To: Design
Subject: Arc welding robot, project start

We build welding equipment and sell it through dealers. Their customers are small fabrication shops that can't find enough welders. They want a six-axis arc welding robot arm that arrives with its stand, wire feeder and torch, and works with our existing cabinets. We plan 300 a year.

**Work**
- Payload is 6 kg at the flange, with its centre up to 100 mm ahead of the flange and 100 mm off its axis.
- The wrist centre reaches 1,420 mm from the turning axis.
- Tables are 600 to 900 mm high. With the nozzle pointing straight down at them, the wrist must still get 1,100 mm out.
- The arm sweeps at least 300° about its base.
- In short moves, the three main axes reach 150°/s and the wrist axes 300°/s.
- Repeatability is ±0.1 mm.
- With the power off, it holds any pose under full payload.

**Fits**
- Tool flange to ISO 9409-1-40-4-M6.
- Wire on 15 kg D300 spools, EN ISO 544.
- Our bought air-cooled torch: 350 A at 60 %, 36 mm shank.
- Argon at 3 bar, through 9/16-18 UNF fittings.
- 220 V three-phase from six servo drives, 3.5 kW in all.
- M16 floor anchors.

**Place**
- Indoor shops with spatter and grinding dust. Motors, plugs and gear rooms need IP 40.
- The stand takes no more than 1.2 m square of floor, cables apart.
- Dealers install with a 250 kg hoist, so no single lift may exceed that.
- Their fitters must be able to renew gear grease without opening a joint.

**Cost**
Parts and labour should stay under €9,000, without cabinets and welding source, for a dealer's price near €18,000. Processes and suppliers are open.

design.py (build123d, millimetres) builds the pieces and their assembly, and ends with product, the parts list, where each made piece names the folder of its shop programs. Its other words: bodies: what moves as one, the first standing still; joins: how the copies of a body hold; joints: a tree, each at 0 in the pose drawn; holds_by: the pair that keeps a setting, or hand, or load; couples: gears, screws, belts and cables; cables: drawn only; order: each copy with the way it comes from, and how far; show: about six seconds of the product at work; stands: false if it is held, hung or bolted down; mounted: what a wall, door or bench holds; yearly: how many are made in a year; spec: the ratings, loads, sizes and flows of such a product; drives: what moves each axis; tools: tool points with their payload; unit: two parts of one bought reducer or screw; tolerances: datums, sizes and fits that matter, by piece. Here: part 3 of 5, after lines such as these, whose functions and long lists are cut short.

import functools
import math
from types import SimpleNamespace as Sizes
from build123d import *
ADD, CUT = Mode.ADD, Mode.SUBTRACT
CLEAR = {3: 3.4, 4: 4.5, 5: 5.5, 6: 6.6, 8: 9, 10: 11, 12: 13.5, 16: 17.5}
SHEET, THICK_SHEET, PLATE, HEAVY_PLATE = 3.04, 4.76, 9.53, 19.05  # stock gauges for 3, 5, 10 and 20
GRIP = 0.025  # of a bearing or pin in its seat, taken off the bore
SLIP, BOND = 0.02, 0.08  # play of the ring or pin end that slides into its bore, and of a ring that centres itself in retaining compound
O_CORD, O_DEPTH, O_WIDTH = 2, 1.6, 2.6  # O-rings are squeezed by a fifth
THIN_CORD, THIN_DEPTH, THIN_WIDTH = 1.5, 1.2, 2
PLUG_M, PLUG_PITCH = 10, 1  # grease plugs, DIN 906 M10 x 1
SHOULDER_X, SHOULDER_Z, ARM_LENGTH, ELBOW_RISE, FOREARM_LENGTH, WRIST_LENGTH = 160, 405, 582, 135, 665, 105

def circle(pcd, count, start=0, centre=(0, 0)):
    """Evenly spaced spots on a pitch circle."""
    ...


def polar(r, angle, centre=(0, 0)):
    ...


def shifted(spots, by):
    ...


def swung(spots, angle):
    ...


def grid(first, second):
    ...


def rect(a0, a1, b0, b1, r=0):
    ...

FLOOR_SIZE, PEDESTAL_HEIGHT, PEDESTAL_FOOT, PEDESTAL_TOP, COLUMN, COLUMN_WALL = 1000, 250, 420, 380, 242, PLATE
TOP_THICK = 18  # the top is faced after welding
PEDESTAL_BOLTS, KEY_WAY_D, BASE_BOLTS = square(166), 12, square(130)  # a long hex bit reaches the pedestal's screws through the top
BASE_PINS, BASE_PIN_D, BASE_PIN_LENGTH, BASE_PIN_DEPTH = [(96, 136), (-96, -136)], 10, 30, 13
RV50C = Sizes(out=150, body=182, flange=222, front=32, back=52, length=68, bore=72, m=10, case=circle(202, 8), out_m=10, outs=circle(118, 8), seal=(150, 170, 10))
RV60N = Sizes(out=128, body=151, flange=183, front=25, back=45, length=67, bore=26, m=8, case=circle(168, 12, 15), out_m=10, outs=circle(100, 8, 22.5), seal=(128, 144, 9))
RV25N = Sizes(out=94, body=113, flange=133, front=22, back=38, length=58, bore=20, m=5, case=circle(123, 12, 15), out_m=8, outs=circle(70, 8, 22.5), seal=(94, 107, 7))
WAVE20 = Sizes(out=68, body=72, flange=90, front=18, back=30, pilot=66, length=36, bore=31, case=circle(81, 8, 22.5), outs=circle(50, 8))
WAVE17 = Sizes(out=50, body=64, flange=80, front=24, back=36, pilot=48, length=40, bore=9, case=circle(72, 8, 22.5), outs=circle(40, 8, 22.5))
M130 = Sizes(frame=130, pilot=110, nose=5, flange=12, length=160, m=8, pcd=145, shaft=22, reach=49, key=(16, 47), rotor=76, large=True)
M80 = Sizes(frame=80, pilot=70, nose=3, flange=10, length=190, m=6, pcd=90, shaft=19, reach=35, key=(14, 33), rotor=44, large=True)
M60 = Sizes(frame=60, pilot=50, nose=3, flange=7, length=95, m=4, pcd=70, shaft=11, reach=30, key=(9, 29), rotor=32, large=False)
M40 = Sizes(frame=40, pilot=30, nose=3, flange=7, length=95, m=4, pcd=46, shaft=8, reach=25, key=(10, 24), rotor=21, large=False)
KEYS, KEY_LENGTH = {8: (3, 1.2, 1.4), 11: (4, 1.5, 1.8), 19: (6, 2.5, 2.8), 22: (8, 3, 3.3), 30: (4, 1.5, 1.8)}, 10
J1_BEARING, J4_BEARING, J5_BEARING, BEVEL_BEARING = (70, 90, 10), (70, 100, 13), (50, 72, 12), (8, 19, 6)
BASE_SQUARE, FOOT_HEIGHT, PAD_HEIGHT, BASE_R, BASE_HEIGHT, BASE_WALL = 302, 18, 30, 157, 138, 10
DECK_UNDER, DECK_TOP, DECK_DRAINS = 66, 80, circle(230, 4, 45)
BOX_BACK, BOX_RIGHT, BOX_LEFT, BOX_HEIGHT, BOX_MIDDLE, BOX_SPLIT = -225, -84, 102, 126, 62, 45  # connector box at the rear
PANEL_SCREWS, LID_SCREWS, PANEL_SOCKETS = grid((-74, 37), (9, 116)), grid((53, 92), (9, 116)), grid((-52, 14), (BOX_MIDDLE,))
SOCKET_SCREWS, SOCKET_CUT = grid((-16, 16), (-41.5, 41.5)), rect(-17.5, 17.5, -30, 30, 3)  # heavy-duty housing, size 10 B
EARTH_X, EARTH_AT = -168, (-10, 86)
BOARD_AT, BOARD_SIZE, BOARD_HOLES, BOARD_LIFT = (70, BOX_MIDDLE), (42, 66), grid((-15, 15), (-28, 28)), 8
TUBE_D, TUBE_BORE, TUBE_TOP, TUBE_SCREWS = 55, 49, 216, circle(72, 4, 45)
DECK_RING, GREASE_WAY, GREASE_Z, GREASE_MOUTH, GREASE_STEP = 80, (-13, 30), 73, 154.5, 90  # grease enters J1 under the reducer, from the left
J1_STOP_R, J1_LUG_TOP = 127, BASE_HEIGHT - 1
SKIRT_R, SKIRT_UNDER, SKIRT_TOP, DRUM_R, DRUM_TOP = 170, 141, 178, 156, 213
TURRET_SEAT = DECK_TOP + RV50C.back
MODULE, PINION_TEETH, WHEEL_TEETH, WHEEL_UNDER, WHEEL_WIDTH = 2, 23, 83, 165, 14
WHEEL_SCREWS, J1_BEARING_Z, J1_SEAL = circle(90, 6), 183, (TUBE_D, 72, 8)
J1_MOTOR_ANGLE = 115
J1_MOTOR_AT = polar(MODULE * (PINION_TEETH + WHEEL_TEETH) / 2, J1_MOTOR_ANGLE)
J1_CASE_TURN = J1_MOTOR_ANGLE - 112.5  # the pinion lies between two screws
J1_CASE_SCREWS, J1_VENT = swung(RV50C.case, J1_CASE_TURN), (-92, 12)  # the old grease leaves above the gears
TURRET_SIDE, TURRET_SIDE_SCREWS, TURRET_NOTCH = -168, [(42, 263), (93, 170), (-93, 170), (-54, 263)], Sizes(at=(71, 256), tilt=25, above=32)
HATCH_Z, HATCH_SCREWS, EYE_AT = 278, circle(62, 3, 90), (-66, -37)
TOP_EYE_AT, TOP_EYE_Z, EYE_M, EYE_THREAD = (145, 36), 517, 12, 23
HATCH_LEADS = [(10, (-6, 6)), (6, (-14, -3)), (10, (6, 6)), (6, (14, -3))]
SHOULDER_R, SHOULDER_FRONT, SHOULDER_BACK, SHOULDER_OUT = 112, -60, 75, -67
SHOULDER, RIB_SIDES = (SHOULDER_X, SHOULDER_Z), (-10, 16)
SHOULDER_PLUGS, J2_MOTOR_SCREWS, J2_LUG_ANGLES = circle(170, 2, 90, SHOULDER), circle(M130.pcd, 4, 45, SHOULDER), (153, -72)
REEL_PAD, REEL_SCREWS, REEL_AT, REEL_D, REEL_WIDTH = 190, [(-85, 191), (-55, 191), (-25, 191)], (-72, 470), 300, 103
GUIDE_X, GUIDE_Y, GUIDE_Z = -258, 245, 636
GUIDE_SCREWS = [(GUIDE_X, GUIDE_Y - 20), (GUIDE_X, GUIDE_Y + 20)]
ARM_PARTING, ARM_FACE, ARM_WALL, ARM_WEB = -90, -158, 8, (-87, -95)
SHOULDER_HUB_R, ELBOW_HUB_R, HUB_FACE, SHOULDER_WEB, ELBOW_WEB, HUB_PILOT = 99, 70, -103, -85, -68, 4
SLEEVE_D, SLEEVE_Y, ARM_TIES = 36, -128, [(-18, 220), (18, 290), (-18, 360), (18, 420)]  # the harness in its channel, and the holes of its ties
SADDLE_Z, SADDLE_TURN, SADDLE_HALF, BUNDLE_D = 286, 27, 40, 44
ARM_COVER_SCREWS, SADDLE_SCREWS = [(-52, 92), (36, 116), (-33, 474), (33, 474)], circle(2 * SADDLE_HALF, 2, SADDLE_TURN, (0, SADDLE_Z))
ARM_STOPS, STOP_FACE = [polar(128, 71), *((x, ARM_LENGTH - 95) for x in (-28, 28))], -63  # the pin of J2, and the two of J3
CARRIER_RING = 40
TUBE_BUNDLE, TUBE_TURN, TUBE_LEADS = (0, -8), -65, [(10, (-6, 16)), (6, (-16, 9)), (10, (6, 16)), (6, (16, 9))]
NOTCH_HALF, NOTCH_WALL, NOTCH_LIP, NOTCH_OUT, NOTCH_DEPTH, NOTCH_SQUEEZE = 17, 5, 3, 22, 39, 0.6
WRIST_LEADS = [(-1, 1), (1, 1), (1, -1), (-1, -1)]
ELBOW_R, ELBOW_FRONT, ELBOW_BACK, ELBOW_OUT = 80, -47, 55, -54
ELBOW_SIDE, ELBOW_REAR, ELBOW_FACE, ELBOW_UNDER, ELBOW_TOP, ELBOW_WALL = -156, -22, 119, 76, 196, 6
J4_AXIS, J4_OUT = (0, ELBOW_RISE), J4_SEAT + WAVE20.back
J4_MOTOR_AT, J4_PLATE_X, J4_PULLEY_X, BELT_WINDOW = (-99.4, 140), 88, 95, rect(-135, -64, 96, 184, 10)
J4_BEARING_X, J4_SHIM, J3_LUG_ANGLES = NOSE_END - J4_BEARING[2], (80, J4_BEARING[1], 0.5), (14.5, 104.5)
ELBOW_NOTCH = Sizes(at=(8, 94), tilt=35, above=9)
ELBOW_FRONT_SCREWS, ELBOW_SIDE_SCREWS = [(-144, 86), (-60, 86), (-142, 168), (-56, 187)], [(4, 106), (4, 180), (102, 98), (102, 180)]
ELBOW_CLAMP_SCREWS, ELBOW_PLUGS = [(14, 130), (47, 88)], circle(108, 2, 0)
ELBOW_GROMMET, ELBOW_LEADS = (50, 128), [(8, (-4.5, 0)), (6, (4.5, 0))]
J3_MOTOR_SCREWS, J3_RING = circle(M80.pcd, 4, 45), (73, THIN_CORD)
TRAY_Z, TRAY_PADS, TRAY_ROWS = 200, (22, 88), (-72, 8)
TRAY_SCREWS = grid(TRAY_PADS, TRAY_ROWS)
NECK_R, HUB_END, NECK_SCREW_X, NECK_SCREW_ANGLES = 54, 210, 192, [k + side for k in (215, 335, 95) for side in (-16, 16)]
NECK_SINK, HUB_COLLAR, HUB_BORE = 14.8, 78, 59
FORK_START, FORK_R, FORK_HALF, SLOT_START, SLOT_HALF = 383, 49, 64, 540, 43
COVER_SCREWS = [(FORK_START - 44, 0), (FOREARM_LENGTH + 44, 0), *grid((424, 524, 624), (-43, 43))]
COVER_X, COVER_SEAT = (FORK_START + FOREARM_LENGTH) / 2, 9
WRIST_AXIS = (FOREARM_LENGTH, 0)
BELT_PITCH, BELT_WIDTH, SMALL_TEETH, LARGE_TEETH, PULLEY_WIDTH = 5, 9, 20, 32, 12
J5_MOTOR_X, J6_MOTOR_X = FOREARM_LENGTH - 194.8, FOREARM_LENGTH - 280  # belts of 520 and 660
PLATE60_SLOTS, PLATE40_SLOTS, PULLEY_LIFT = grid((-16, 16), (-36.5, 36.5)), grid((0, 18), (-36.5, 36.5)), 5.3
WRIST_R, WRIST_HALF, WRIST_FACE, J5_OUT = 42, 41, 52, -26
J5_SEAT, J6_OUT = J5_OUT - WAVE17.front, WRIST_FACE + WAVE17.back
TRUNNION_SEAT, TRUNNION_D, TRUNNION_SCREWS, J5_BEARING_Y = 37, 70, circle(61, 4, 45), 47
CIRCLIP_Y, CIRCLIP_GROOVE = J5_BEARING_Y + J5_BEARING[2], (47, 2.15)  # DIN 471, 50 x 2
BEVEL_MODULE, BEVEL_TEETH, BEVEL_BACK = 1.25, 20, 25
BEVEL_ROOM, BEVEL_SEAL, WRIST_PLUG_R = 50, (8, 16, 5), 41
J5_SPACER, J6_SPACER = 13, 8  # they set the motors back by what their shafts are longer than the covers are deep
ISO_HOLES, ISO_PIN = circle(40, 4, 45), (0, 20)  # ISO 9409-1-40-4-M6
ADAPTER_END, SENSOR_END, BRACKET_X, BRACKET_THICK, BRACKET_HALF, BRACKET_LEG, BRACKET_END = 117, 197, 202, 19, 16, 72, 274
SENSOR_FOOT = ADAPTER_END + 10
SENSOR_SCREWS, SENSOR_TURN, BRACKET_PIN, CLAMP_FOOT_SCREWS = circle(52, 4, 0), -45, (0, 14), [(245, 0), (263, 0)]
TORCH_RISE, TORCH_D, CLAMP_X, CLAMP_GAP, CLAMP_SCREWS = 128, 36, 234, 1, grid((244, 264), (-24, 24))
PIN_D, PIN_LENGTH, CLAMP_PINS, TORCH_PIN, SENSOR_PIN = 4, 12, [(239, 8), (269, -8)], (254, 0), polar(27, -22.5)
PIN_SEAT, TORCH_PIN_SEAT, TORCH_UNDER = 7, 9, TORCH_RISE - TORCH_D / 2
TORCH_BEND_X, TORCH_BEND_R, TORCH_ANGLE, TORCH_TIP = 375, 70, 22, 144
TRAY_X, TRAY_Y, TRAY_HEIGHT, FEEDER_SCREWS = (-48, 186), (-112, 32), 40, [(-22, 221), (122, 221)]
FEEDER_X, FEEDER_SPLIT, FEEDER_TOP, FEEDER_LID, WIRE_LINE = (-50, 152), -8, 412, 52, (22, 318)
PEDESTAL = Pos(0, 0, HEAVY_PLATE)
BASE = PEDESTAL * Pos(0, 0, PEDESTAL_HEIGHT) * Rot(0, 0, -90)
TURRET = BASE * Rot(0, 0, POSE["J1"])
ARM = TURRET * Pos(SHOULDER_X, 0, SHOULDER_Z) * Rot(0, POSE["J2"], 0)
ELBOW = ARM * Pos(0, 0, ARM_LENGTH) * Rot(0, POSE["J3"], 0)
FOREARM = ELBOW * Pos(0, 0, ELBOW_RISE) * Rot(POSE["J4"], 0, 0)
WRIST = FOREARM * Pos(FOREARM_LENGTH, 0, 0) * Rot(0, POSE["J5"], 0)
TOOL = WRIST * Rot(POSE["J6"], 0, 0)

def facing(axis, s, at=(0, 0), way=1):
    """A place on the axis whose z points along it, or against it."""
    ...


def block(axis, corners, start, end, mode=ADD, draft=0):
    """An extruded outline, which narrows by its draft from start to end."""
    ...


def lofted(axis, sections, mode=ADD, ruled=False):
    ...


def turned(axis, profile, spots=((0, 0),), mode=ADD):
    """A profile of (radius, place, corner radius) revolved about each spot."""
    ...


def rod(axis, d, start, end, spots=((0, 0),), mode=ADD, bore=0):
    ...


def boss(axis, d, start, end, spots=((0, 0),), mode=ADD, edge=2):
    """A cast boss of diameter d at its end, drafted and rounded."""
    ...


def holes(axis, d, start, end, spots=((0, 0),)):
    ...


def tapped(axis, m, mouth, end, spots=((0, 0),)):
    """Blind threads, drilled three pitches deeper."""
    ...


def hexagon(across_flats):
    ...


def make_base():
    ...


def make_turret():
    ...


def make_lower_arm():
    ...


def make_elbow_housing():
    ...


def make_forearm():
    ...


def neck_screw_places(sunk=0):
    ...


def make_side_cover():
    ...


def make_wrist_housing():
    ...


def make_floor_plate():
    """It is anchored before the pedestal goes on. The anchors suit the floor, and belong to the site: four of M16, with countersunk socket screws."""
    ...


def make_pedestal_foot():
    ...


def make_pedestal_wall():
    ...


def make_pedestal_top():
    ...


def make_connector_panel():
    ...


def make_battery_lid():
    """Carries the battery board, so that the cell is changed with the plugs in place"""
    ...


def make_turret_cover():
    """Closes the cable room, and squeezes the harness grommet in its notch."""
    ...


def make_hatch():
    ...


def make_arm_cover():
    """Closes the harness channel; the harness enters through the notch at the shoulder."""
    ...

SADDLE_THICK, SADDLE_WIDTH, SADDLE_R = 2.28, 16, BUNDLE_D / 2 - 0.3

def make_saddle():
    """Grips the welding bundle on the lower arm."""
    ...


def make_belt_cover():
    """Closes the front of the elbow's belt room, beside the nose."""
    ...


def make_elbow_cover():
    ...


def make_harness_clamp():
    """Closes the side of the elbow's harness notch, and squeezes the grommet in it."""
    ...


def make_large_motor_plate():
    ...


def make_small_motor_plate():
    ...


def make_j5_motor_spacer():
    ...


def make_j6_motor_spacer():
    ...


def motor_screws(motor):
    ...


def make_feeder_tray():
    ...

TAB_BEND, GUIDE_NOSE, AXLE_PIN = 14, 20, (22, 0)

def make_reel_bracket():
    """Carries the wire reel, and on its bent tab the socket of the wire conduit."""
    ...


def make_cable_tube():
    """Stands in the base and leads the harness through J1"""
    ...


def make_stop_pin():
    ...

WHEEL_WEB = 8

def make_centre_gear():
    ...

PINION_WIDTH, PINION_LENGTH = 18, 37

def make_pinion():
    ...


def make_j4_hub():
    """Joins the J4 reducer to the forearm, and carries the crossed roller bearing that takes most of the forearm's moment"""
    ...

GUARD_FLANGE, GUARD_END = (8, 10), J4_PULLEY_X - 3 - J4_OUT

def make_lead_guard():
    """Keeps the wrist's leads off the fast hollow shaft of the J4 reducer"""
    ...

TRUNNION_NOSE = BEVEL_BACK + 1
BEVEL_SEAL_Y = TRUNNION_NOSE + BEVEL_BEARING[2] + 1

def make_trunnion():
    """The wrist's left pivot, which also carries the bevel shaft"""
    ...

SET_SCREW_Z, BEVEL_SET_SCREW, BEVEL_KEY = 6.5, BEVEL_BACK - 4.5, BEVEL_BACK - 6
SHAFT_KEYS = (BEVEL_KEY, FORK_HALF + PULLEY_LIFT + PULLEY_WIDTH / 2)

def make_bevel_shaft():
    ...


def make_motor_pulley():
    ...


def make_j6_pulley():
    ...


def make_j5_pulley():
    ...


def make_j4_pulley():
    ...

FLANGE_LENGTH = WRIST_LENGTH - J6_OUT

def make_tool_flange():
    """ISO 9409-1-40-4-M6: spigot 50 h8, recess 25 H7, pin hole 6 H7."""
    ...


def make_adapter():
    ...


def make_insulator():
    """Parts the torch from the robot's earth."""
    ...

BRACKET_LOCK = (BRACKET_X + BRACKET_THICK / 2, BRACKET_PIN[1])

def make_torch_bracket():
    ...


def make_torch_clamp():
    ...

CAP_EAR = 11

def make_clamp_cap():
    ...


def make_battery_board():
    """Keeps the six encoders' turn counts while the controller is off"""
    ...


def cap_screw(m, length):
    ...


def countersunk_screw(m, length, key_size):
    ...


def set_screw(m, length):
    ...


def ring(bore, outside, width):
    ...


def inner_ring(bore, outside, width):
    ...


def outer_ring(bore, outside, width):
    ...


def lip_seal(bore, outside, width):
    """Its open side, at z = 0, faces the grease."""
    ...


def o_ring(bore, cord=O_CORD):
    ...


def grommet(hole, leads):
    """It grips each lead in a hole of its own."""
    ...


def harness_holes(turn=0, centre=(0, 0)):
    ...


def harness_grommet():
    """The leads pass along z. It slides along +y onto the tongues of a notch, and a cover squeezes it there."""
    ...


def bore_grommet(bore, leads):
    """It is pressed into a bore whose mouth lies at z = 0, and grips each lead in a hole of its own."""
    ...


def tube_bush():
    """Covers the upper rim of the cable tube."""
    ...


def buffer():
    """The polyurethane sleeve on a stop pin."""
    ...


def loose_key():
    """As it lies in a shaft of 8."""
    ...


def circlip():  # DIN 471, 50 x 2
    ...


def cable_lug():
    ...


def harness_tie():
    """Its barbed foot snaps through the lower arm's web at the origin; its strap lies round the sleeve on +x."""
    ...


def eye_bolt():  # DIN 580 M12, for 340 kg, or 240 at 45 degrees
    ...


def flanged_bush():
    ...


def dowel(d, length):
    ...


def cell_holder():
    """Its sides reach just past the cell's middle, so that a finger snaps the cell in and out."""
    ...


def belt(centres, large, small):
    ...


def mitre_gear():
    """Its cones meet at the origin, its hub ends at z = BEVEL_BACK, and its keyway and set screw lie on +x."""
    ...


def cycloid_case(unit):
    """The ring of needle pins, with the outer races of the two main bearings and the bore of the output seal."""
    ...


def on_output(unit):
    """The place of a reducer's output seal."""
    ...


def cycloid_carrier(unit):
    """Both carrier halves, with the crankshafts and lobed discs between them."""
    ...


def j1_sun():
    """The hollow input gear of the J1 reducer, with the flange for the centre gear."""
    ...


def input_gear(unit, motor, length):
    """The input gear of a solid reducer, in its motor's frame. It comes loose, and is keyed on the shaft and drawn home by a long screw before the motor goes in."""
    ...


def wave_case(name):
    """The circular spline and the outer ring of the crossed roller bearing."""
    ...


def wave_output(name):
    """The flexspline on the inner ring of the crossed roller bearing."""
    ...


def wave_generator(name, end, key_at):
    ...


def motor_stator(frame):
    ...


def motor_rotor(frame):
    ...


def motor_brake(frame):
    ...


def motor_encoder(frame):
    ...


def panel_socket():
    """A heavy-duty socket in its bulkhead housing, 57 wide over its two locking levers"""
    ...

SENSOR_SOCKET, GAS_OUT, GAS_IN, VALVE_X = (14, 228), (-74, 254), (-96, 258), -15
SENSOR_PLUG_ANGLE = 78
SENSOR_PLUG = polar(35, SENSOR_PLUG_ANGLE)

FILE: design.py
def feeder_case():
    (x0, x1), y0, y1, floor = FEEDER_X, TRAY_Y[0] + SHEET, TRAY_Y[1] - SHEET, FEEDER_SCREWS[0][1] - 9
    shell = [(y0, floor), (y1, floor), (y1, 243), (FEEDER_SPLIT, 243), (FEEDER_SPLIT, FEEDER_TOP), (y0 + 22, FEEDER_TOP, 2), (y0, FEEDER_TOP - 20, 2)]
    with BuildPart() as case:
        block("x", shell, x0, x1)
        block("x", [(y0 + 2, 243), (FEEDER_SPLIT - 2, 243), (FEEDER_SPLIT - 2, FEEDER_TOP - 2), (y0 + 23, FEEDER_TOP - 2), (y0 + 2, FEEDER_TOP - 21)], x0 + 2, x1 - 2, CUT)
        for x in (-33, 72):  # louvres
            for z in (271, 292, 352, 373):
                lofted("y", [(y0, rect(x, x + 62, z - 6, z + 7, 5)), (y0 - 5, rect(x + 5, x + 57, z - 6, z - 2, 1.5))], ruled=True)
                block("y", rect(x + 7, x + 55, z - 7, z - 3), y0 - 3.5, y0 + 3, CUT)
        for x in (x0 + 8, x1 - 42):  # the lid's hinges
            block("z", rect(x, x + 32, FEEDER_SPLIT - 16, FEEDER_SPLIT, 2), FEEDER_TOP, FEEDER_TOP + 4)
            rod("x", 14, x, x + 32, [(FEEDER_SPLIT - 7, FEEDER_TOP + 8)])
            rod("x", 6, x + 32, x + 34, [(FEEDER_SPLIT - 7, FEEDER_TOP + 8)])
        boss("y", 7, y0, y0 - 2.5, grid((x0 + 30, x1 - 30), (248,)), edge=1.5)  # the case's screws
        boss("x", 7, x1, x1 + 2.5, grid((-76, -20), (384,)), edge=1.5)
        for plate in (rect(-72, -22, 315, 377, 1), rect(-84, -62, 279, 293, 1)):  # its rating plates
            block("x", plate, x1, x1 + 0.8)
        block("x", rect(FEEDER_SPLIT, FEEDER_LID - 4, 243, WIRE_LINE[1] - 26), x1 - 2, x1)
        rod("x", 26, x1, x1 + 14, [(WIRE_LINE[0], 269)])  # control socket
        rod("x", 16, x1, x1 + 10, [SENSOR_SOCKET])
        holes("y", 30, FEEDER_SPLIT - 3, FEEDER_SPLIT, [(48, WIRE_LINE[1])])
        # the gas valve and its pipes, between inlet and outlet
        block("z", rect(VALVE_X - 15, VALVE_X + 15, GAS_IN[0] - 10, GAS_OUT[0] + 10, 2), 243, 268)
        ports = ((x1, -1, GAS_OUT), (x0, 1, GAS_IN))
        for x, inward, at in ports:
            rod("x", 20, x + inward, x + 12 * inward, [at])
            rod("x", 9, x + inward, VALVE_X, [at])
        for x, inward, at in ports:
            holes("x", 12, x, x + 10 * inward, [at])
            holes("x", 6, x, VALVE_X, [at])
        block("z", rect(VALVE_X - 4, VALVE_X + 4, GAS_IN[0] - 4, GAS_OUT[0] + 4), GAS_OUT[1] - 4, GAS_IN[1] + 4, CUT)
        for y, way in ((y0, 1), (y1, -1)):
            holes("y", 6, y, y + way * 14, FEEDER_SCREWS)
    return case.part


def feeder_lid():
    x0, x1 = FEEDER_X
    with BuildPart() as lid:
        block("x", [(FEEDER_SPLIT, 243), (FEEDER_LID, 243, 4), (FEEDER_LID, FEEDER_TOP + 2, 3), (FEEDER_LID - 14, FEEDER_TOP + 14, 3), (FEEDER_SPLIT, FEEDER_TOP + 14)], x0, x1 + 6)
        block("x", rect(FEEDER_SPLIT, FEEDER_LID - 2, 245, FEEDER_TOP), x0 + 2, x1 + 4, CUT)
        block("x", rect(FEEDER_SPLIT, FEEDER_LID, 243, WIRE_LINE[1] - 24), x1 - 12, x1 + 6, CUT)
        block("x", rect(FEEDER_SPLIT + 2, FEEDER_LID - 8, WIRE_LINE[1] + 20, WIRE_LINE[1] + 66, 3), x1 + 6, x1 + 14)
        holes("x", 36, x1 - 10, x1 + 10, [WIRE_LINE])
        holes("x", 14, x0, x0 + 3, [WIRE_LINE])
    return lid.part


def feeder_insulator():
    """Parts the roll plate, which is at welding voltage, from the earthed case"""
    (x0, x1), z = FEEDER_X, WIRE_LINE[1]
    with BuildPart() as plate:
        block("y", rect(x0 + 10, x1 - 20, z - 59, z + 64, 8), FEEDER_SPLIT, FEEDER_SPLIT + 3)
        turned("y", [(0, FEEDER_SPLIT), (15, FEEDER_SPLIT), (15, FEEDER_SPLIT - 2), (62, FEEDER_SPLIT - 2), (62, FEEDER_SPLIT - 5), (0, FEEDER_SPLIT - 5)], [(48, z)])
        holes("y", 24, FEEDER_SPLIT - 5, FEEDER_SPLIT + 3, [(48, z)])
    return plate.part


def feeder_drive():
    """The gear motor, the roll plate and its four rolls"""
    (x0, x1), (y, z) = FEEDER_X, WIRE_LINE
    with BuildPart() as drive:
        block("y", rect(x0 + 14, x1 - 24, z - 55, z + 60, 8), FEEDER_SPLIT + 3, y - 10)
        rod("y", 38, y - 10, y + 10, grid((18, 78), (z - 20, z + 20)))
        turned("y", [(0, FEEDER_SPLIT + 3), (12, FEEDER_SPLIT + 3), (12, FEEDER_SPLIT - 5), (60, FEEDER_SPLIT - 5), (60, FEEDER_SPLIT - 36), (42, FEEDER_SPLIT - 36), (42, FEEDER_SPLIT - 84), (0, FEEDER_SPLIT - 84)], [(48, z)])
    return drive.part


PLUG_START = FEEDER_X[1] + 34


def feeder_socket():
    with BuildPart() as socket:
        turned("x", [(0, FEEDER_X[1] - 24), (15, FEEDER_X[1] - 24), (15, PLUG_START - 12), (11, PLUG_START - 12), (11, PLUG_START), (12, PLUG_START), (12, PLUG_START + 12), (0, PLUG_START + 12)], [WIRE_LINE])
    return socket.part


def gas_fitting():
    with BuildPart() as fitting:
        rod("z", 12, -8, 0)
        block("z", hexagon(17), 0, 12)
        rod("z", 11, 12, 22)
        block("z", hexagon(15), 22, 32)
        holes("z", 6, -8, 32)
    return fitting.part


BOOT_END = 345


def torch_plug():
    y, z = WIRE_LINE
    with BuildPart() as plug:
        turned("x", [(0, PLUG_START), (20, PLUG_START, 3), (22, PLUG_START + 40), (19, BOOT_END - 16), (20, BOOT_END - 14), (17, BOOT_END), (0, BOOT_END)], [WIRE_LINE])
        block("y", [(PLUG_START + 1, z), (PLUG_START + 1, z - 34, 3), (PLUG_START + 22, z - 36, 3), (PLUG_START + 26, z - 26), (PLUG_START + 62, z - 26, 3), (PLUG_START + 66, z)], y - 13, y + 13)
        holes("x", 24, PLUG_START, PLUG_START + 15, [WIRE_LINE])  # the thread of its union nut
        screw_spots = grid((PLUG_START + 28, BOOT_END - 28), (z - 10, z + 10))  # the sunk screws that hold its two shells together
        holes("y", 6, y - 24, y - 12, screw_spots)
        boss("y", 4.6, y - 12, y - 14, screw_spots, edge=1)
    return plug.part


HANDLE_START = 100
NOZZLE = Pos(TORCH_BEND_X, 0, TORCH_RISE) * Rot(0, 90 + TORCH_ANGLE, 0)


def torch_body():
    run = TORCH_BEND_R * math.tan(math.radians(TORCH_ANGLE / 2))
    with BuildPart() as torch:
        turned("x", [(0, HANDLE_START), (19, HANDLE_START, 2), (19, HANDLE_START + 14, 2), (16, HANDLE_START + 15), (17.5, CLAMP_X - 24), (19.5, CLAMP_X - 22), (19.5, CLAMP_X - 0.5), (TORCH_D / 2, CLAMP_X - 0.5), (TORCH_D / 2, BRACKET_END), (24, BRACKET_END),
                     (24, BRACKET_END + 34, 5), (13, BRACKET_END + 38), (12, BRACKET_END + 46), (0, BRACKET_END + 46)], [(0, TORCH_RISE)])
        with BuildLine() as path:
            bend = Line((BRACKET_END + 40, 0, TORCH_RISE), (TORCH_BEND_X - run, 0, TORCH_RISE))
            arc = TangentArc(bend @ 1, (NOZZLE * Pos(0, 0, run)).position, tangent=(1, 0, 0))
            Line(arc @ 1, (NOZZLE * Pos(0, 0, 56)).position)
        with BuildSketch(Plane(bend @ 0, z_dir=(1, 0, 0))):
            Circle(8.5)
        sweep(path=path.line)
        holes("z", PIN_D + SLIP, TORCH_UNDER - 1, TORCH_UNDER + 4, [TORCH_PIN])
    return torch.part


def torch_nut():
    with BuildPart() as nut:
        turned("z", [(0, 56), (10.5, 56, 1), (10.5, 72), (4, 72), (3, TORCH_TIP - 2), (0, TORCH_TIP - 2)])  # with the contact tip
        with Locations(Rot(0, 0, -115) * Pos(10.5, 0, 65) * Rot(0, 90, 0)):  # the socket of its set screw
            Cylinder(3, 5, mode=CUT)
    return nut.part


def torch_nozzle():
    with BuildPart() as nozzle:
        turned("z", [(8, 72), (11, 72), (11, 98), (10.3, 99), (10.3, TORCH_TIP - 18), (9, TORCH_TIP), (7.5, TORCH_TIP), (8, TORCH_TIP - 18)])
    return nozzle.part


def collision_sensor():
    with BuildPart() as sensor:
        turned("x", [(0, ADAPTER_END - 4), (9.95, ADAPTER_END - 4), (9.95, ADAPTER_END), (31, ADAPTER_END, 2), (31, 172), (33, 172), (33, 184, 2), (21, 188), (21, SENSOR_END), (0, SENSOR_END)])
        block("x", swung(rect(-27, 27, -37, 37, 8), SENSOR_TURN), 172, 183)
        holes("x", CLEAR[4], ADAPTER_END, SENSOR_FOOT, SENSOR_SCREWS)
        holes("x", 8, SENSOR_FOOT, SENSOR_END, SENSOR_SCREWS)
        holes("x", 8, SENSOR_END, SENSOR_END - 16)
        holes("x", 6 - GRIP, SENSOR_END, SENSOR_END - 8, [BRACKET_PIN])
        holes("x", PIN_D + SLIP, ADAPTER_END, ADAPTER_END + 6, [SENSOR_PIN])
        for way in (-1, 1):
            block("x", swung(rect(-20, 20, way * 27, way * 40), SENSOR_TURN), ADAPTER_END + 4, 172, CUT)
        rod("x", 9, ADAPTER_END + 1, ADAPTER_END + 20, [SENSOR_PLUG])  # the socket of its lead
        block("x", swung(rect(29, 35, -2, 2), SENSOR_PLUG_ANGLE), ADAPTER_END + 2, SENSOR_FOOT)
    return sensor.part


def sensor_cheek():
    """The switch cover on one side of the collision sensor."""
    with BuildPart() as cheek:
        block("y", [(ADAPTER_END + 4, 27), (ADAPTER_END + 4, 30), (ADAPTER_END + 14, 36, 2), (172, 36), (172, 27)], -13, 13)
        rod("z", 5.5, 36, 39, [(138, 7), (160, -7)])
    return cheek.part


HUB_FLANGE, HUB_THREAD, REEL_PIN = (8, 13), (108, 132), (44.5, 0)  # for a spool with a bore of 50.5 and a drive hole of 10, EN ISO 544


def reel_axle():
    """The fixed part of the spool holder, pinned against turning; the screw at its end sets the spring of the friction brake inside"""
    with BuildPart() as axle:
        turned("z", [(0, 0), (31, 0), (31, HUB_FLANGE[0]), (15, HUB_FLANGE[0]), (15, 112), (19, 112), (19, 122), (0, 122)])
        block("z", hexagon(17), 122, 129)
        rod("z", 6, -8, 0, [AXLE_PIN])
        tapped("z", 12, 0, 24)
    return axle.part


def reel_hub():
    """The turning part, of plastic, which keeps the live wire from the robot; its pin drives the spool"""
    (under, top), end = HUB_FLANGE, HUB_THREAD[1]
    with BuildPart() as hub:
        turned("z", [(15.1, under), (55, under), (55, top), (25, top), (25, end - 1), (24, end), (20, end), (20, 112), (15.1, 112)])
        boss("z", 8.5, top, top + 12, [REEL_PIN], edge=1)
    return hub.part


def reel_nut():
    with BuildPart() as nut:
        rod("z", 84, 0, 14, bore=50)
        holes("z", 18, 3, 14, circle(88, 8))
    return nut.part


def wire_reel():
    """A D300 spool with 15 kg of wire."""
    r = REEL_D / 2
    with BuildPart() as reel:
        turned("z", [(25.25, 0), (r, 0), (r, 4), (r - 16, 4), (r - 16, REEL_WIDTH - 4), (r, REEL_WIDTH - 4), (r, REEL_WIDTH), (25.25, REEL_WIDTH)])
        for start, end in ((0, 25), (REEL_WIDTH, REEL_WIDTH - 25)):
            for k in range(8):
                block("z", [(*polar(radius, 45 * k + angle), 4) for radius, angle in ((54, 7), (100, 4), (100, 41), (54, 38))], start, end, CUT)
        holes("z", 10, 0, 20, [REEL_PIN])
    return reel.part


GUIDE_MOUTH = -PLATE - 14


def conduit_socket():
    """Its bell-mouthed nose leads the live wire through the bracket, clear of the steel."""
    with BuildPart() as socket:
        block("z", rect(-20, 20, -30, 30, 3), 0, 20)
        rod("z", 14, 20, 28)
        holes("z", 4, 0, 28)
        turned("z", [(2, 0), (GUIDE_NOSE / 2, 0), (GUIDE_NOSE / 2, GUIDE_MOUTH, 0.8), (8.5, GUIDE_MOUTH), (2, GUIDE_MOUTH + 9, 16)])
        holes("z", 6, 0, 18, shifted(GUIDE_SCREWS, (-GUIDE_X, -GUIDE_Y)))
    return socket.part


# ---------------------------------------------------------------- where the drives lie

J1_UNIT = facing("z", DECK_TOP, way=-1)
J1_WHEEL = TURRET * Rot(0, 0, J1_MOTOR_ANGLE)
J1_ROTOR = TURRET * Pos(*J1_MOTOR_AT, DRUM_TOP) * Rot(0, 0, J1_MOTOR_ANGLE) * facing("z", 0, way=-1)
J1_MOTOR = J1_ROTOR * Rot(0, 0, -90)
PINION_END = M130.nose + 8 + PINION_LENGTH
J2_CASE, J2_CARRIER = TURRET * facing("y", SHOULDER_OUT, SHOULDER, -1), ARM * facing("y", SHOULDER_OUT, way=-1)
J2_MOTOR = TURRET * facing("y", SHOULDER_BACK, SHOULDER, -1) * Rot(0, 0, -90)
# The J3 reducer's case turns with the elbow, and its carrier stands on the lower arm
J3_CASE, J3_CARRIER = ELBOW * facing("y", ELBOW_OUT, way=-1), ARM * facing("y", ELBOW_OUT, (0, ARM_LENGTH), -1)
J3_MOTOR = ELBOW * facing("y", ELBOW_BACK, way=-1) * Rot(0, 0, -90)
J2_GEAR, J3_GEAR = 70, 50

J4_CASE, J4_OUTPUT, J4_MOTOR = ELBOW * facing("x", J4_OUT, J4_AXIS), FOREARM * facing("x", J4_OUT), ELBOW * facing("x", J4_PLATE_X, J4_MOTOR_AT)
J5_CASE, J5_OUTPUT, J5_PLATE = FOREARM * facing("y", J5_OUT, WRIST_AXIS), WRIST * facing("y", J5_OUT), FOREARM * facing("y", -FORK_HALF, (J5_MOTOR_X, 0), -1)
J6_CASE, J6_OUTPUT, J6_PLATE = WRIST * facing("x", J6_OUT), TOOL * facing("x", J6_OUT), FOREARM * facing("y", FORK_HALF, (J6_MOTOR_X, 0))
J4_LEADS, J5_MOTOR, J6_MOTOR = J4_MOTOR * Rot(0, 0, 180), J5_PLATE * Pos(0, 0, -J5_SPACER), J6_PLATE * Pos(0, 0, -J6_SPACER)
BEVEL_SHAFT, J6_BEVEL = WRIST * facing("y", 0), WRIST * facing("x", 0)
PULLEY_TOP = PULLEY_LIFT + PULLEY_WIDTH
J4_DRIVER, J5_DRIVER, J6_DRIVER = J4_MOTOR * Pos(0, 0, J4_PULLEY_X - J4_PLATE_X), J5_PLATE * Pos(0, 0, PULLEY_LIFT), J6_PLATE * Pos(0, 0, PULLEY_LIFT)
J4_INPUT_END, J5_INPUT_END, J6_INPUT_END = J4_OUT - J4_PULLEY_X, FORK_HALF + PULLEY_TOP + J5_OUT, J6_OUT - 10
J4_PULLEY = J4_CASE * Pos(0, 0, PULLEY_WIDTH - J4_INPUT_END) * Rot(180, 0, 0)
J5_PULLEY = J5_CASE * Pos(0, 0, -J5_INPUT_END)
J6_PULLEY = BEVEL_SHAFT * Pos(0, 0, FORK_HALF + PULLEY_TOP) * Rot(180, 0, 0)
BELT_EDGE = (PULLEY_WIDTH - BELT_WIDTH) / 2
BELT_LIFT = PULLEY_LIFT + BELT_EDGE
KEY_PLACES = [J5_PULLEY * Pos(0, 0, PULLEY_WIDTH / 2), *(BEVEL_SHAFT * Pos(0, 0, z) for z in SHAFT_KEYS), J6_BEVEL * Pos(0, 0, BEVEL_KEY)]
J4_SPAN = Vector(J4_MOTOR_AT) - Vector(J4_AXIS)
PANEL, LID = BASE * facing("x", BOX_BACK - THICK_SHEET), BASE * facing("x", BOX_BACK - SHEET)
EARTH = BASE * facing("x", EARTH_X, EARTH_AT, -1) * Rot(0, 0, 180)
BOARD = LID * Pos(*BOARD_AT, BOARD_LIFT)
SADDLE = ARM * facing("y", ARM_FACE - SHEET, (0, SADDLE_Z), -1) * Rot(0, 0, SADDLE_TURN)
SPINDLE = TURRET * facing("y", REEL_PAD + PLATE, REEL_AT)
COLUMN_WALLS = [PEDESTAL * Rot(0, 0, 90 * k) * facing("y", COLUMN_WALL - COLUMN / 2, (0, HEAVY_PLATE), -1) for k in range(4)]
BUFFERS = [TURRET * facing("z", SKIRT_UNDER, (J1_STOP_R, 0), -1), *(ARM * facing("y", STOP_FACE, at) for at in ARM_STOPS)]
EYES = [TURRET * Pos(*EYE_AT, HATCH_Z) * Rot(0, 0, 50), TURRET * Pos(*TOP_EYE_AT, TOP_EYE_Z) * Rot(0, 0, 20)]
TURRET_GROMMET, ELBOW_ENTRY = (Pos(notch.at[0], side + NOTCH_OUT, notch.at[1]) * Rot(0, notch.tilt, 0) for notch, side in ((TURRET_NOTCH, TURRET_SIDE), (ELBOW_NOTCH, ELBOW_SIDE)))
TUBE_GROMMET, HUB_GROMMET, HUB_LEAD = BASE * facing("z", DECK_UNDER - 5, way=-1), FOREARM * facing("x", HUB_END), 5
REEL = SPINDLE * Pos(0, 0, HUB_FLANGE[1])
LOCATING_PINS = [TOOL * facing("x", ADAPTER_END - PIN_SEAT, SENSOR_PIN), *(TOOL * Pos(*at, BRACKET_LEG - PIN_SEAT) for at in CLAMP_PINS), TOOL * Pos(*TORCH_PIN, TORCH_UNDER - TORCH_PIN_SEAT)]
IN_RECESS = Pos(0, 0, O_DEPTH / 2)


def heads(frame, axis, s, spots=((0, 0),), way=1):
    return [frame * facing(axis, s, spot, way) for spot in spots]


def behind(motor_place, motor):
    return heads(motor_place, "z", -motor.flange, motor_screws(motor), -1)


def on_key(place, z, shaft):
    return [place * Pos(shaft / 2 + KEYS[shaft][1] + 6, 0, z) * Rot(0, 90, 0)]


WASHER = 0.8

# Socket screws, class 12.9 with thread lock: thread, length, body, the places of their heads
SCREWS = {
    "Pedestal screw": (12, 35, "ground", heads(PEDESTAL, "z", HEAVY_PLATE, PEDESTAL_BOLTS)),
    "Base screw": (12, 50, "ground", heads(BASE, "z", PAD_HEIGHT + 2.5, BASE_BOLTS)),
    "Panel screw": (5, 12, "ground", heads(PANEL, "z", 0, PANEL_SCREWS, -1)),
    "Battery lid screw": (5, 10, "ground", heads(LID, "z", 0, LID_SCREWS, -1)),
    "Earth screw": (5, 8, "ground", heads(EARTH, "z", 0.8)),
    "Socket screw": (4, 8, "ground", heads(PANEL, "z", -4, [s for at in PANEL_SOCKETS for s in shifted(SOCKET_SCREWS, at)], -1)),
    "Board screw": (3, 6, "ground", heads(BOARD, "z", 1.6, BOARD_HOLES)),
    "Tube screw": (5, 10, "ground", heads(BASE, "z", DECK_UNDER - 5, TUBE_SCREWS, -1)),
    "J1 carrier screw": (10, 30, "ground", heads(BASE, "z", DECK_UNDER, RV50C.outs, -1)),
    "J1 case screw": (10, 35, "turret", heads(TURRET, "z", DECK_TOP + RV50C.front, J1_CASE_SCREWS, -1)),
    "Centre gear screw": (5, 16, "J1 sun", heads(J1_WHEEL, "z", WHEEL_UNDER + WHEEL_WEB, WHEEL_SCREWS)),
    "Pinion screw": (6, 20, "J1 rotor", heads(J1_ROTOR, "z", PINION_END + 4)),
    "J1 motor screw": (8, 25, "turret", behind(J1_MOTOR, M130)),
    "Hatch screw with thread lock": (4, 8, "turret", heads(TURRET, "z", HATCH_Z + SHEET, HATCH_SCREWS)),
    "Turret cover screw": (4, 8, "turret", heads(TURRET, "y", TURRET_SIDE - SHEET, TURRET_SIDE_SCREWS, -1)),
    "J2 case screw": (8, 35, "turret", heads(J2_CASE, "z", -RV60N.front, RV60N.case)),
    "J2 motor screw": (8, 25, "turret", behind(J2_MOTOR, M130)),
    "J2 draw screw": (6, 90, "J2 rotor", heads(J2_MOTOR, "z", M130.reach + J2_GEAR)),
    "Reel bracket screw with thread lock": (8, 20, "turret", heads(TURRET, "y", REEL_PAD + PLATE, REEL_SCREWS)),
    "Spindle screw with thread lock": (12, 30, "turret", heads(SPINDLE, "z", -PLATE, way=-1)),
    "Conduit socket screw": (6, 25, "turret", heads(TURRET, "z", GUIDE_Z - PLATE, GUIDE_SCREWS, -1)),
    "J2 carrier screw": (10, 35, "lower arm", heads(ARM, "y", SHOULDER_WEB, RV60N.outs, -1)),
    "Arm cover screw": (5, 12, "lower arm", heads(ARM, "y", ARM_FACE - SHEET, ARM_COVER_SCREWS, -1)),
    "Saddle screw": (5, 12, "lower arm", heads(ARM, "y", ARM_FACE - SHEET - SADDLE_THICK, SADDLE_SCREWS, -1)),
    "J3 carrier screw": (8, 30, "lower arm", heads(ARM, "y", ELBOW_WEB, shifted(RV25N.outs, (0, ARM_LENGTH)), -1)),
    "J3 case screw": (5, 25, "elbow", heads(J3_CASE, "z", -RV25N.front, RV25N.case)),
    "J3 motor screw": (6, 20, "elbow", behind(J3_MOTOR, M80)),
    "J3 draw screw": (6, 70, "J3 rotor", heads(J3_MOTOR, "z", M80.reach + J3_GEAR)),
    "J4 case screw": (4, 20, "elbow", heads(J4_CASE, "z", -WAVE20.front, WAVE20.case)),
    "J4 motor screw": (4, 12, "elbow", behind(J4_MOTOR, M60)),
    "J4 plate screw": (4, 12, "elbow", heads(J4_MOTOR, "z", THICK_SHEET + WASHER, PLATE60_SLOTS)),
    "Belt cover screw": (4, 10, "elbow", heads(ELBOW, "x", ELBOW_FACE + SHEET, ELBOW_FRONT_SCREWS)),
    "Elbow cover screw": (4, 10, "elbow", heads(ELBOW, "y", ELBOW_BACK + SHEET, ELBOW_SIDE_SCREWS)),
    "Harness clamp screw": (4, 10, "elbow", heads(ELBOW, "y", ELBOW_SIDE - SHEET, ELBOW_CLAMP_SCREWS, -1)),
    "Tray screw with thread lock": (6, 12, "elbow", heads(ELBOW, "z", TRAY_Z + SHEET, TRAY_SCREWS)),
    "Feeder screw": (6, 12, "elbow", heads(ELBOW, "y", TRAY_Y[0], FEEDER_SCREWS, -1) + heads(ELBOW, "y", TRAY_Y[1], FEEDER_SCREWS)),
    "J4 hub screw": (4, 16, "forearm", heads(J4_OUTPUT, "z", GUARD_FLANGE[1], WAVE20.outs)),
    "J5 case screw": (4, 18, "forearm", heads(J5_CASE, "z", -WAVE17.back, WAVE17.case, -1)),
    "J5 motor screw": (4, 25, "forearm", behind(J5_MOTOR, M60)),
    "J5 plate screw": (4, 12, "forearm", heads(J5_PLATE, "z", THICK_SHEET + WASHER, PLATE60_SLOTS)),
    "J6 motor screw": (4, 20, "forearm", behind(J6_MOTOR, M40)),
    "J6 plate screw": (4, 12, "forearm", heads(J6_PLATE, "z", THICK_SHEET + WASHER, PLATE40_SLOTS)),
    "Side cover screw": (4, 16, "forearm", [place for way in (-1, 1) for place in heads(FOREARM, "y", way * (FORK_HALF + COVER_SEAT), COVER_SCREWS, way)]),
    "J5 output screw": (4, 12, "wrist", heads(J5_OUTPUT, "z", 6, WAVE17.outs)),
    "Trunnion screw": (4, 12, "wrist", heads(WRIST, "y", TRUNNION_SEAT + 5, TRUNNION_SCREWS)),
    "J6 case screw": (4, 20, "wrist", heads(J6_CASE, "z", -WAVE17.front, WAVE17.case)),
    "Flange screw": (4, 20, "flange", heads(J6_OUTPUT, "z", FLANGE_LENGTH - 5, WAVE17.outs)),
    "Adapter screw": (6, 12, "flange", heads(TOOL, "x", ADAPTER_END - 6.5, ISO_HOLES)),
    "Sensor screw": (4, 16, "flange", heads(TOOL, "x", SENSOR_FOOT, SENSOR_SCREWS)),
    "Bracket screw": (8, 40, "flange", heads(TOOL, "x", BRACKET_X + BRACKET_THICK + 1.5)),
    "Bracket lock screw": (5, 10, "flange", heads(TOOL, "y", -13, [BRACKET_LOCK], -1)),
    "Clamp foot screw": (6, 25, "flange", heads(TOOL, "z", BRACKET_LEG - 16, CLAMP_FOOT_SCREWS, -1)),
    "Clamp screw": (5, 20, "flange", heads(TOOL, "z", TORCH_RISE + CAP_EAR, CLAMP_SCREWS)),
}
# The keys carry the torque; set screws M4 x 6 with thread lock bear on them, and keep the hubs in place: body, place
SET_SCREWS = [
    ("J4 rotor", on_key(J4_DRIVER, SET_SCREW_Z, M60.shaft)), ("J4 input", on_key(J4_PULLEY, SET_SCREW_Z, 30)),
    ("J5 rotor", on_key(J5_DRIVER, SET_SCREW_Z, M60.shaft)), ("J5 input", on_key(J5_PULLEY, SET_SCREW_Z, M40.shaft)),
    ("J6 rotor", on_key(J6_DRIVER, SET_SCREW_Z, M40.shaft)), ("bevel shaft", on_key(J6_PULLEY, SET_SCREW_Z, M40.shaft)),
    ("bevel shaft", on_key(BEVEL_SHAFT, BEVEL_SET_SCREW, M40.shaft)), ("J6 input", on_key(J6_BEVEL, BEVEL_SET_SCREW, M40.shaft)),
]
# Grease goes in on one side of each reducer of J1, J2 and J3 and out on the other; the mitre gears have two plugs as well: body, place
PLUGS = [
    ("ground", BASE * facing("y", GREASE_MOUTH, (GREASE_WAY[0], GREASE_Z))), ("turret", TURRET * facing("z", DRUM_TOP, J1_VENT)),
    *(("turret", place) for place in heads(TURRET, "y", SHOULDER_BACK, SHOULDER_PLUGS)), *(("elbow", place) for place in heads(ELBOW, "y", ELBOW_BACK, ELBOW_PLUGS)),
    ("lower arm", ARM * facing("y", SHOULDER_WEB, way=-1)), ("lower arm", ARM * facing("y", ELBOW_WEB, (0, ARM_LENGTH), -1)), *(("wrist", WRIST * facing("z", side * WRIST_PLUG_R, way=side)) for side in (-1, 1)),
]


def screws(name):
    m, length, _, places = SCREWS[name]
    return [place * cap_screw(m, length) for place in places]


if __name__ == "__main__":
    wall, side_cover, large_plate, motor_pulley, j6_pulley = make_pedestal_wall(), make_side_cover(), make_large_motor_plate(), make_motor_pulley(), make_j6_pulley()
    socket, cheek, fitting, tie = panel_socket(), sensor_cheek(), gas_fitting(), harness_tie()
    stop_pin, eye, notch_grommet, small_key = make_stop_pin(), eye_bolt(), harness_grommet(), loose_key()
    assembly = Compound(children=[
        Location() * make_floor_plate(),  # Floor plate-1
        PEDESTAL * make_pedestal_foot(),  # Pedestal foot-1
        *[place * wall for place in COLUMN_WALLS],  # Pedestal wall
        BASE * Pos(0, 0, -TOP_THICK) * make_pedestal_top(),  # Pedestal top-1
        *[BASE * Pos(*at, -TOP_THICK) * dowel(BASE_PIN_D, BASE_PIN_LENGTH) for at in BASE_PINS],  # Base pin
        BASE * make_base(),  # Base-1
        *[BASE * Pos(*spot, PAD_HEIGHT) * ring(13, 24, 2.5) for spot in BASE_BOLTS],  # Base washer
        PANEL * make_connector_panel(),  # Connector panel-1
        PANEL * facing("z", 0, PANEL_SOCKETS[0], -1) * socket,  # Power socket-1
        PANEL * facing("z", 0, PANEL_SOCKETS[1], -1) * socket,  # Encoder socket-1
        EARTH * cable_lug(),  # Earth lug-1
        LID * make_battery_lid(),  # Battery lid-1
        *[LID * Pos(*spot) * ring(3, 4.2, BOARD_LIFT) for spot in shifted(BOARD_HOLES, BOARD_AT)],  # Board standoff
        BOARD * make_battery_board(),  # Battery board-1
        BOARD * Pos(0, 0, 1.6) * cell_holder(),  # Cell holder-1
        BOARD * Pos(0, 0, 1.6) * facing("y", -25.25, (0, 9)) * ring(0, 14.5, 50.5),  # Backup cell-1
        BASE * Pos(0, 0, DECK_UNDER) * make_cable_tube(),  # Cable tube-1
        BASE * Pos(0, 0, DECK_UNDER) * IN_RECESS * o_ring(TUBE_D),  # Tube O-ring-1
        TUBE_GROMMET * bore_grommet(TUBE_BORE, [(d, (x, -y)) for d, (x, y) in TUBE_LEADS + harness_holes(TUBE_TURN, TUBE_BUNDLE)]),  # Tube grommet-1
        BASE * Pos(0, 0, TUBE_TOP) * tube_bush(),  # Tube bush-1
        BASE * J1_UNIT * IN_RECESS * o_ring(DECK_RING),  # Deck O-ring-1
        BASE * J1_UNIT * cycloid_carrier(RV50C),  # J1 reducer carrier-1
        TURRET * Rot(0, 0, J1_CASE_TURN) * J1_UNIT * cycloid_case(RV50C),  # J1 reducer case-1
        TURRET * J1_UNIT * on_output(RV50C) * lip_seal(*RV50C.seal),  # J1 reducer seal-1
        J1_WHEEL * J1_UNIT * j1_sun(),  # J1 reducer input-1
        TURRET * Pos(0, 0, TURRET_SEAT + 7) * o_ring(RV50C.body - 2 * O_DEPTH),  # J1 O-ring-1
        J1_WHEEL * Pos(0, 0, WHEEL_UNDER) * make_centre_gear(),  # Centre gear-1
        TURRET * Pos(0, 0, J1_BEARING_Z) * inner_ring(*J1_BEARING),  # Centre gear bearing inner-1
        TURRET * Pos(0, 0, J1_BEARING_Z) * outer_ring(*J1_BEARING),  # Centre gear bearing outer-1
        TURRET * Pos(0, 0, J1_BEARING_Z + J1_BEARING[2] + 1) * lip_seal(*J1_SEAL),  # Tube seal-1
        TURRET * make_turret(),  # Turret-1
        *[place * buffer() for place in BUFFERS],  # Stop buffer
        *[place * stop_pin for place in BUFFERS],  # Stop pin
        *[place * set_screw(PLUG_M, 8) for _, place in PLUGS],  # Grease plug
        *[place * IN_RECESS * o_ring(M130.pilot) for place in (J1_MOTOR, J2_MOTOR)],  # Motor O-ring
        J1_MOTOR * motor_stator(130),  # Main motor stator-1
        J1_ROTOR * motor_rotor(130),  # Main motor rotor-1
        J1_MOTOR * motor_brake(130),  # Main motor brake-1
        J1_MOTOR * motor_encoder(130),  # Main motor encoder-1
        J1_ROTOR * facing("z", PINION_END, way=-1) * make_pinion(),  # Pinion-1
        J1_ROTOR * Pos(0, 0, PINION_END) * ring(6.6, 30, 4),  # Pinion washer-1
        TURRET * Pos(0, 0, HATCH_Z) * make_hatch(),  # Cable hatch-1
        TURRET * Pos(0, 0, HATCH_Z) * grommet(40, HATCH_LEADS),  # Hatch grommet-1
        *[place * eye for place in EYES],  # Lifting eye
        *[place * notch_grommet for place in (TURRET * TURRET_GROMMET, ELBOW * ELBOW_ENTRY)],  # Harness grommet
        TURRET * facing("y", TURRET_SIDE, way=-1) * make_turret_cover(),  # Turret cover-1
        TURRET * make_reel_bracket(),  # Reel bracket-1
        SPINDLE * reel_axle(),  # Reel axle-1
        SPINDLE * reel_hub(),  # Reel hub-1
        REEL * wire_reel(),  # Wire reel-1
        REEL * Pos(0, 0, REEL_WIDTH) * reel_nut(),  # Reel nut-1
        TURRET * Pos(GUIDE_X, GUIDE_Y, GUIDE_Z) * conduit_socket(),  # Conduit socket-1
        J2_CASE * cycloid_case(RV60N),  # J2 reducer case-1
        J2_CASE * on_output(RV60N) * lip_seal(*RV60N.seal),  # J2 reducer seal-1
        J2_CARRIER * cycloid_carrier(RV60N),  # J2 reducer carrier-1
        J2_MOTOR * input_gear(RV60N, M130, J2_GEAR),  # J2 reducer input-1
        J2_CASE * Pos(0, 0, -RV60N.back - 7) * o_ring(RV60N.body - 2 * O_DEPTH),  # J2 O-ring-1
        J2_MOTOR * motor_stator(130),  # Main motor stator-2
        J2_MOTOR * motor_rotor(130),  # Main motor rotor-2
        J2_MOTOR * motor_brake(130),  # Main motor brake-2
        J2_MOTOR * motor_encoder(130),  # Main motor encoder-2
        ARM * make_lower_arm(),  # Lower arm-1
        *[place * IN_RECESS * o_ring(CARRIER_RING) for place in (J2_CARRIER, J3_CARRIER)],  # Carrier O-ring
        ARM * facing("y", ARM_FACE, way=-1) * make_arm_cover(),  # Arm cover-1
        *[ARM * Pos(x, ARM_WEB[1], z) * Rot(0, 180 * (x > 0), 0) * tie for x, z in ARM_TIES],  # Harness tie
        SADDLE * make_saddle(),  # Bundle saddle-1
        J3_CASE * cycloid_case(RV25N),  # J3 reducer case-1
        J3_CASE * on_output(RV25N) * lip_seal(*RV25N.seal),  # J3 reducer seal-1
        J3_CARRIER * cycloid_carrier(RV25N),  # J3 reducer carrier-1
        J3_MOTOR * input_gear(RV25N, M80, J3_GEAR),  # J3 reducer input-1
        J3_CASE * Pos(0, 0, -RV25N.back - 7) * o_ring(RV25N.body - 2 * O_DEPTH),  # J3 O-ring-1
        J3_MOTOR * Pos(0, 0, THIN_DEPTH / 2) * o_ring(*J3_RING),  # J3 motor O-ring-1
        J3_MOTOR * motor_stator(80),  # J3 motor stator-1
        J3_MOTOR * motor_rotor(80),  # J3 motor rotor-1
        J3_MOTOR * motor_brake(80),  # J3 motor brake-1
        J3_MOTOR * motor_encoder(80),  # J3 motor encoder-1
        ELBOW * make_elbow_housing(),  # Elbow housing-1
        ELBOW * facing("x", ELBOW_FACE) * make_belt_cover(),  # Belt cover-1
        ELBOW * facing("y", ELBOW_BACK + SHEET, way=-1) * make_elbow_cover(),  # Elbow cover-1
        ELBOW * facing("y", ELBOW_BACK, ELBOW_GROMMET) * grommet(26, ELBOW_LEADS),  # Elbow grommet-1
        ELBOW * facing("y", ELBOW_SIDE, way=-1) * make_harness_clamp(),  # Harness clamp-1
        *[place * motor_stator(60) for place in (J4_MOTOR, J5_MOTOR)],  # Wrist motor stator
        *[place * motor_rotor(60) for place in (J4_MOTOR, J5_MOTOR)],  # Wrist motor rotor
        *[place * motor_brake(60) for place in (J4_LEADS, J5_MOTOR)],  # Wrist motor brake
        *[place * motor_encoder(60) for place in (J4_LEADS, J5_MOTOR)],  # Wrist motor encoder
        *[place * large_plate for place in (J4_MOTOR, J5_PLATE)],  # Large motor plate
        J5_MOTOR * make_j5_motor_spacer(),  # J5 motor spacer-1
        *[place * Pos(0, 0, -WASHER) * ring(4.3, 9, WASHER) for axis in ("J4", "J5", "J6") for place in SCREWS[f"{axis} plate screw"][3]],  # Plate washer
        *[place * motor_pulley for place in (J4_DRIVER, J5_DRIVER)],  # Motor pulley
        J4_PULLEY * make_j4_pulley(),  # J4 pulley-1
        ELBOW * facing("x", J4_PULLEY_X + BELT_EDGE, J4_AXIS) * Rot(0, 0, math.degrees(math.atan2(J4_SPAN.Y, J4_SPAN.X))) * belt(J4_SPAN.length, LARGE_TEETH, SMALL_TEETH),  # J4 belt-1
        J4_CASE * wave_case("J4"),  # J4 reducer case-1
        J4_OUTPUT * wave_output("J4"),  # J4 reducer output-1
        J4_CASE * wave_generator("J4", J4_INPUT_END, J4_INPUT_END - PULLEY_WIDTH / 2),  # J4 wave generator-1
        J4_OUTPUT * make_j4_hub(),  # J4 hub-1
        J4_OUTPUT * make_lead_guard(),  # Lead guard-1
        FOREARM * facing("x", J4_BEARING_X) * inner_ring(*J4_BEARING),  # J4 bearing inner-1
        FOREARM * facing("x", J4_BEARING_X) * outer_ring(*J4_BEARING),  # J4 bearing outer-1
        ELBOW * facing("x", J4_BEARING_X - J4_SHIM[2], J4_AXIS) * ring(*J4_SHIM),  # J4 shim-1
        HUB_GROMMET * bore_grommet(HUB_BORE, [(6, (HUB_LEAD * y, HUB_LEAD * z)) for y, z in WRIST_LEADS]),  # Hub grommet-1
        FOREARM * make_forearm(),  # Forearm-1
        *[FOREARM * place * countersunk_screw(6, 25, 4) for place in neck_screw_places(NECK_SINK / 2 - 1.12 * 6)],  # Neck screw
        *[FOREARM * facing("y", way * FORK_HALF, (COVER_X, 0), way) * side_cover for way in (-1, 1)],  # Side cover
        J5_CASE * wave_case("J5"),  # Wrist reducer case-1
        J5_OUTPUT * wave_output("J5"),  # Wrist reducer output-1
        J5_CASE * wave_generator("J5", J5_INPUT_END, J5_INPUT_END - PULLEY_WIDTH / 2),  # J5 wave generator-1
        J5_PULLEY * make_j5_pulley(),  # J5 pulley-1
        FOREARM * facing("y", -FORK_HALF - BELT_LIFT, WRIST_AXIS, -1) * Rot(0, 0, 180) * belt(FOREARM_LENGTH - J5_MOTOR_X, LARGE_TEETH, SMALL_TEETH),  # J5 belt-1
        J6_MOTOR * motor_stator(40),  # J6 motor stator-1
        J6_MOTOR * motor_rotor(40),  # J6 motor rotor-1
        J6_MOTOR * motor_brake(40),  # J6 motor brake-1
        J6_MOTOR * motor_encoder(40),  # J6 motor encoder-1
        J6_PLATE * make_small_motor_plate(),  # Small motor plate-1
        J6_MOTOR * make_j6_motor_spacer(),  # J6 motor spacer-1
        *[place * j6_pulley for place in (J6_DRIVER, J6_PULLEY)],  # J6 pulley
        FOREARM * facing("y", FORK_HALF + BELT_LIFT, WRIST_AXIS) * Rot(0, 0, 180) * belt(FOREARM_LENGTH - J6_MOTOR_X, SMALL_TEETH, SMALL_TEETH),  # J6 belt-1
        WRIST * make_wrist_housing(),  # Wrist housing-1
        BEVEL_SHAFT * make_trunnion(),  # Trunnion-1
        BEVEL_SHAFT * Pos(0, 0, TRUNNION_SEAT - THIN_DEPTH / 2) * o_ring(BEVEL_ROOM, THIN_CORD),  # Trunnion O-ring-1
        BEVEL_SHAFT * Pos(0, 0, BEVEL_SEAL_Y) * lip_seal(*BEVEL_SEAL),  # Bevel seal-1
        BEVEL_SHAFT * Pos(0, 0, J5_BEARING_Y) * inner_ring(*J5_BEARING),  # J5 bearing inner-1
        BEVEL_SHAFT * Pos(0, 0, J5_BEARING_Y) * outer_ring(*J5_BEARING),  # J5 bearing outer-1
        BEVEL_SHAFT * Pos(0, 0, CIRCLIP_Y) * circlip(),  # Circlip-1
        BEVEL_SHAFT * make_bevel_shaft(),  # Bevel shaft-1
        *[BEVEL_SHAFT * Pos(0, 0, y) * inner_ring(*BEVEL_BEARING) for y in (TRUNNION_NOSE, FORK_HALF - BEVEL_BEARING[2])],  # Bevel bearing inner
        *[BEVEL_SHAFT * Pos(0, 0, y) * outer_ring(*BEVEL_BEARING) for y in (TRUNNION_NOSE, FORK_HALF - BEVEL_BEARING[2])],  # Bevel bearing outer
        *[place * Pos(0, 0, BEVEL_BACK) * ring(8.1, 11, TRUNNION_NOSE - BEVEL_BACK) for place in (BEVEL_SHAFT, J6_BEVEL)],  # Bevel shim
        *[place * small_key for place in KEY_PLACES],  # Parallel key
        *[place * mitre_gear() for place in (BEVEL_SHAFT, J6_BEVEL)],  # Mitre gear
        J6_CASE * wave_case("J6"),  # Wrist reducer case-2
        J6_BEVEL * Pos(0, 0, WRIST_FACE - O_DEPTH / 2) * o_ring(WAVE17.pilot),  # J6 O-ring-1
        J6_OUTPUT * wave_output("J6"),  # Wrist reducer output-2
        J6_CASE * wave_generator("J6", J6_INPUT_END, J6_OUT - BEVEL_KEY),  # J6 wave generator-1
        J6_OUTPUT * make_tool_flange(),  # Tool flange-1
        TOOL * facing("x", WRIST_LENGTH - 8, ISO_PIN) * dowel(6, 16),  # Flange pin-1
        TOOL * facing("x", WRIST_LENGTH) * make_adapter(),  # Tool adapter-1
        *[place * dowel(PIN_D, PIN_LENGTH) for place in LOCATING_PINS],  # Locating pin
        TOOL * collision_sensor(),  # Collision sensor-1
        *[TOOL * Rot(SENSOR_TURN + turn, 0, 0) * cheek for turn in (0, 180)],  # Sensor switch cover

        TOOL * facing("x", SENSOR_END) * make_insulator(),  # Insulating disc-1
        TOOL * facing("x", SENSOR_END - 8, BRACKET_PIN) * dowel(6, 30),  # Insulating pin-1
        TOOL * facing("x", BRACKET_X + BRACKET_THICK) * flanged_bush(),  # Insulating bush-1
        TOOL * make_torch_bracket(),  # Torch bracket-1
        TOOL * make_torch_clamp(),  # Torch clamp-1
        TOOL * make_clamp_cap(),  # Clamp cap-1
        TOOL * torch_body(),  # Torch-1
        TOOL * NOZZLE * torch_nut(),  # Torch tip holder-1
        TOOL * NOZZLE * torch_nozzle(),  # Torch nozzle-1
        ELBOW * make_feeder_tray(),  # Feeder tray-1
        ELBOW * feeder_case(),  # Feeder case-1
        ELBOW * feeder_lid(),  # Feeder lid-1
        ELBOW * feeder_drive(),  # Feeder drive-1
        ELBOW * feeder_insulator(),  # Feeder insulator-1
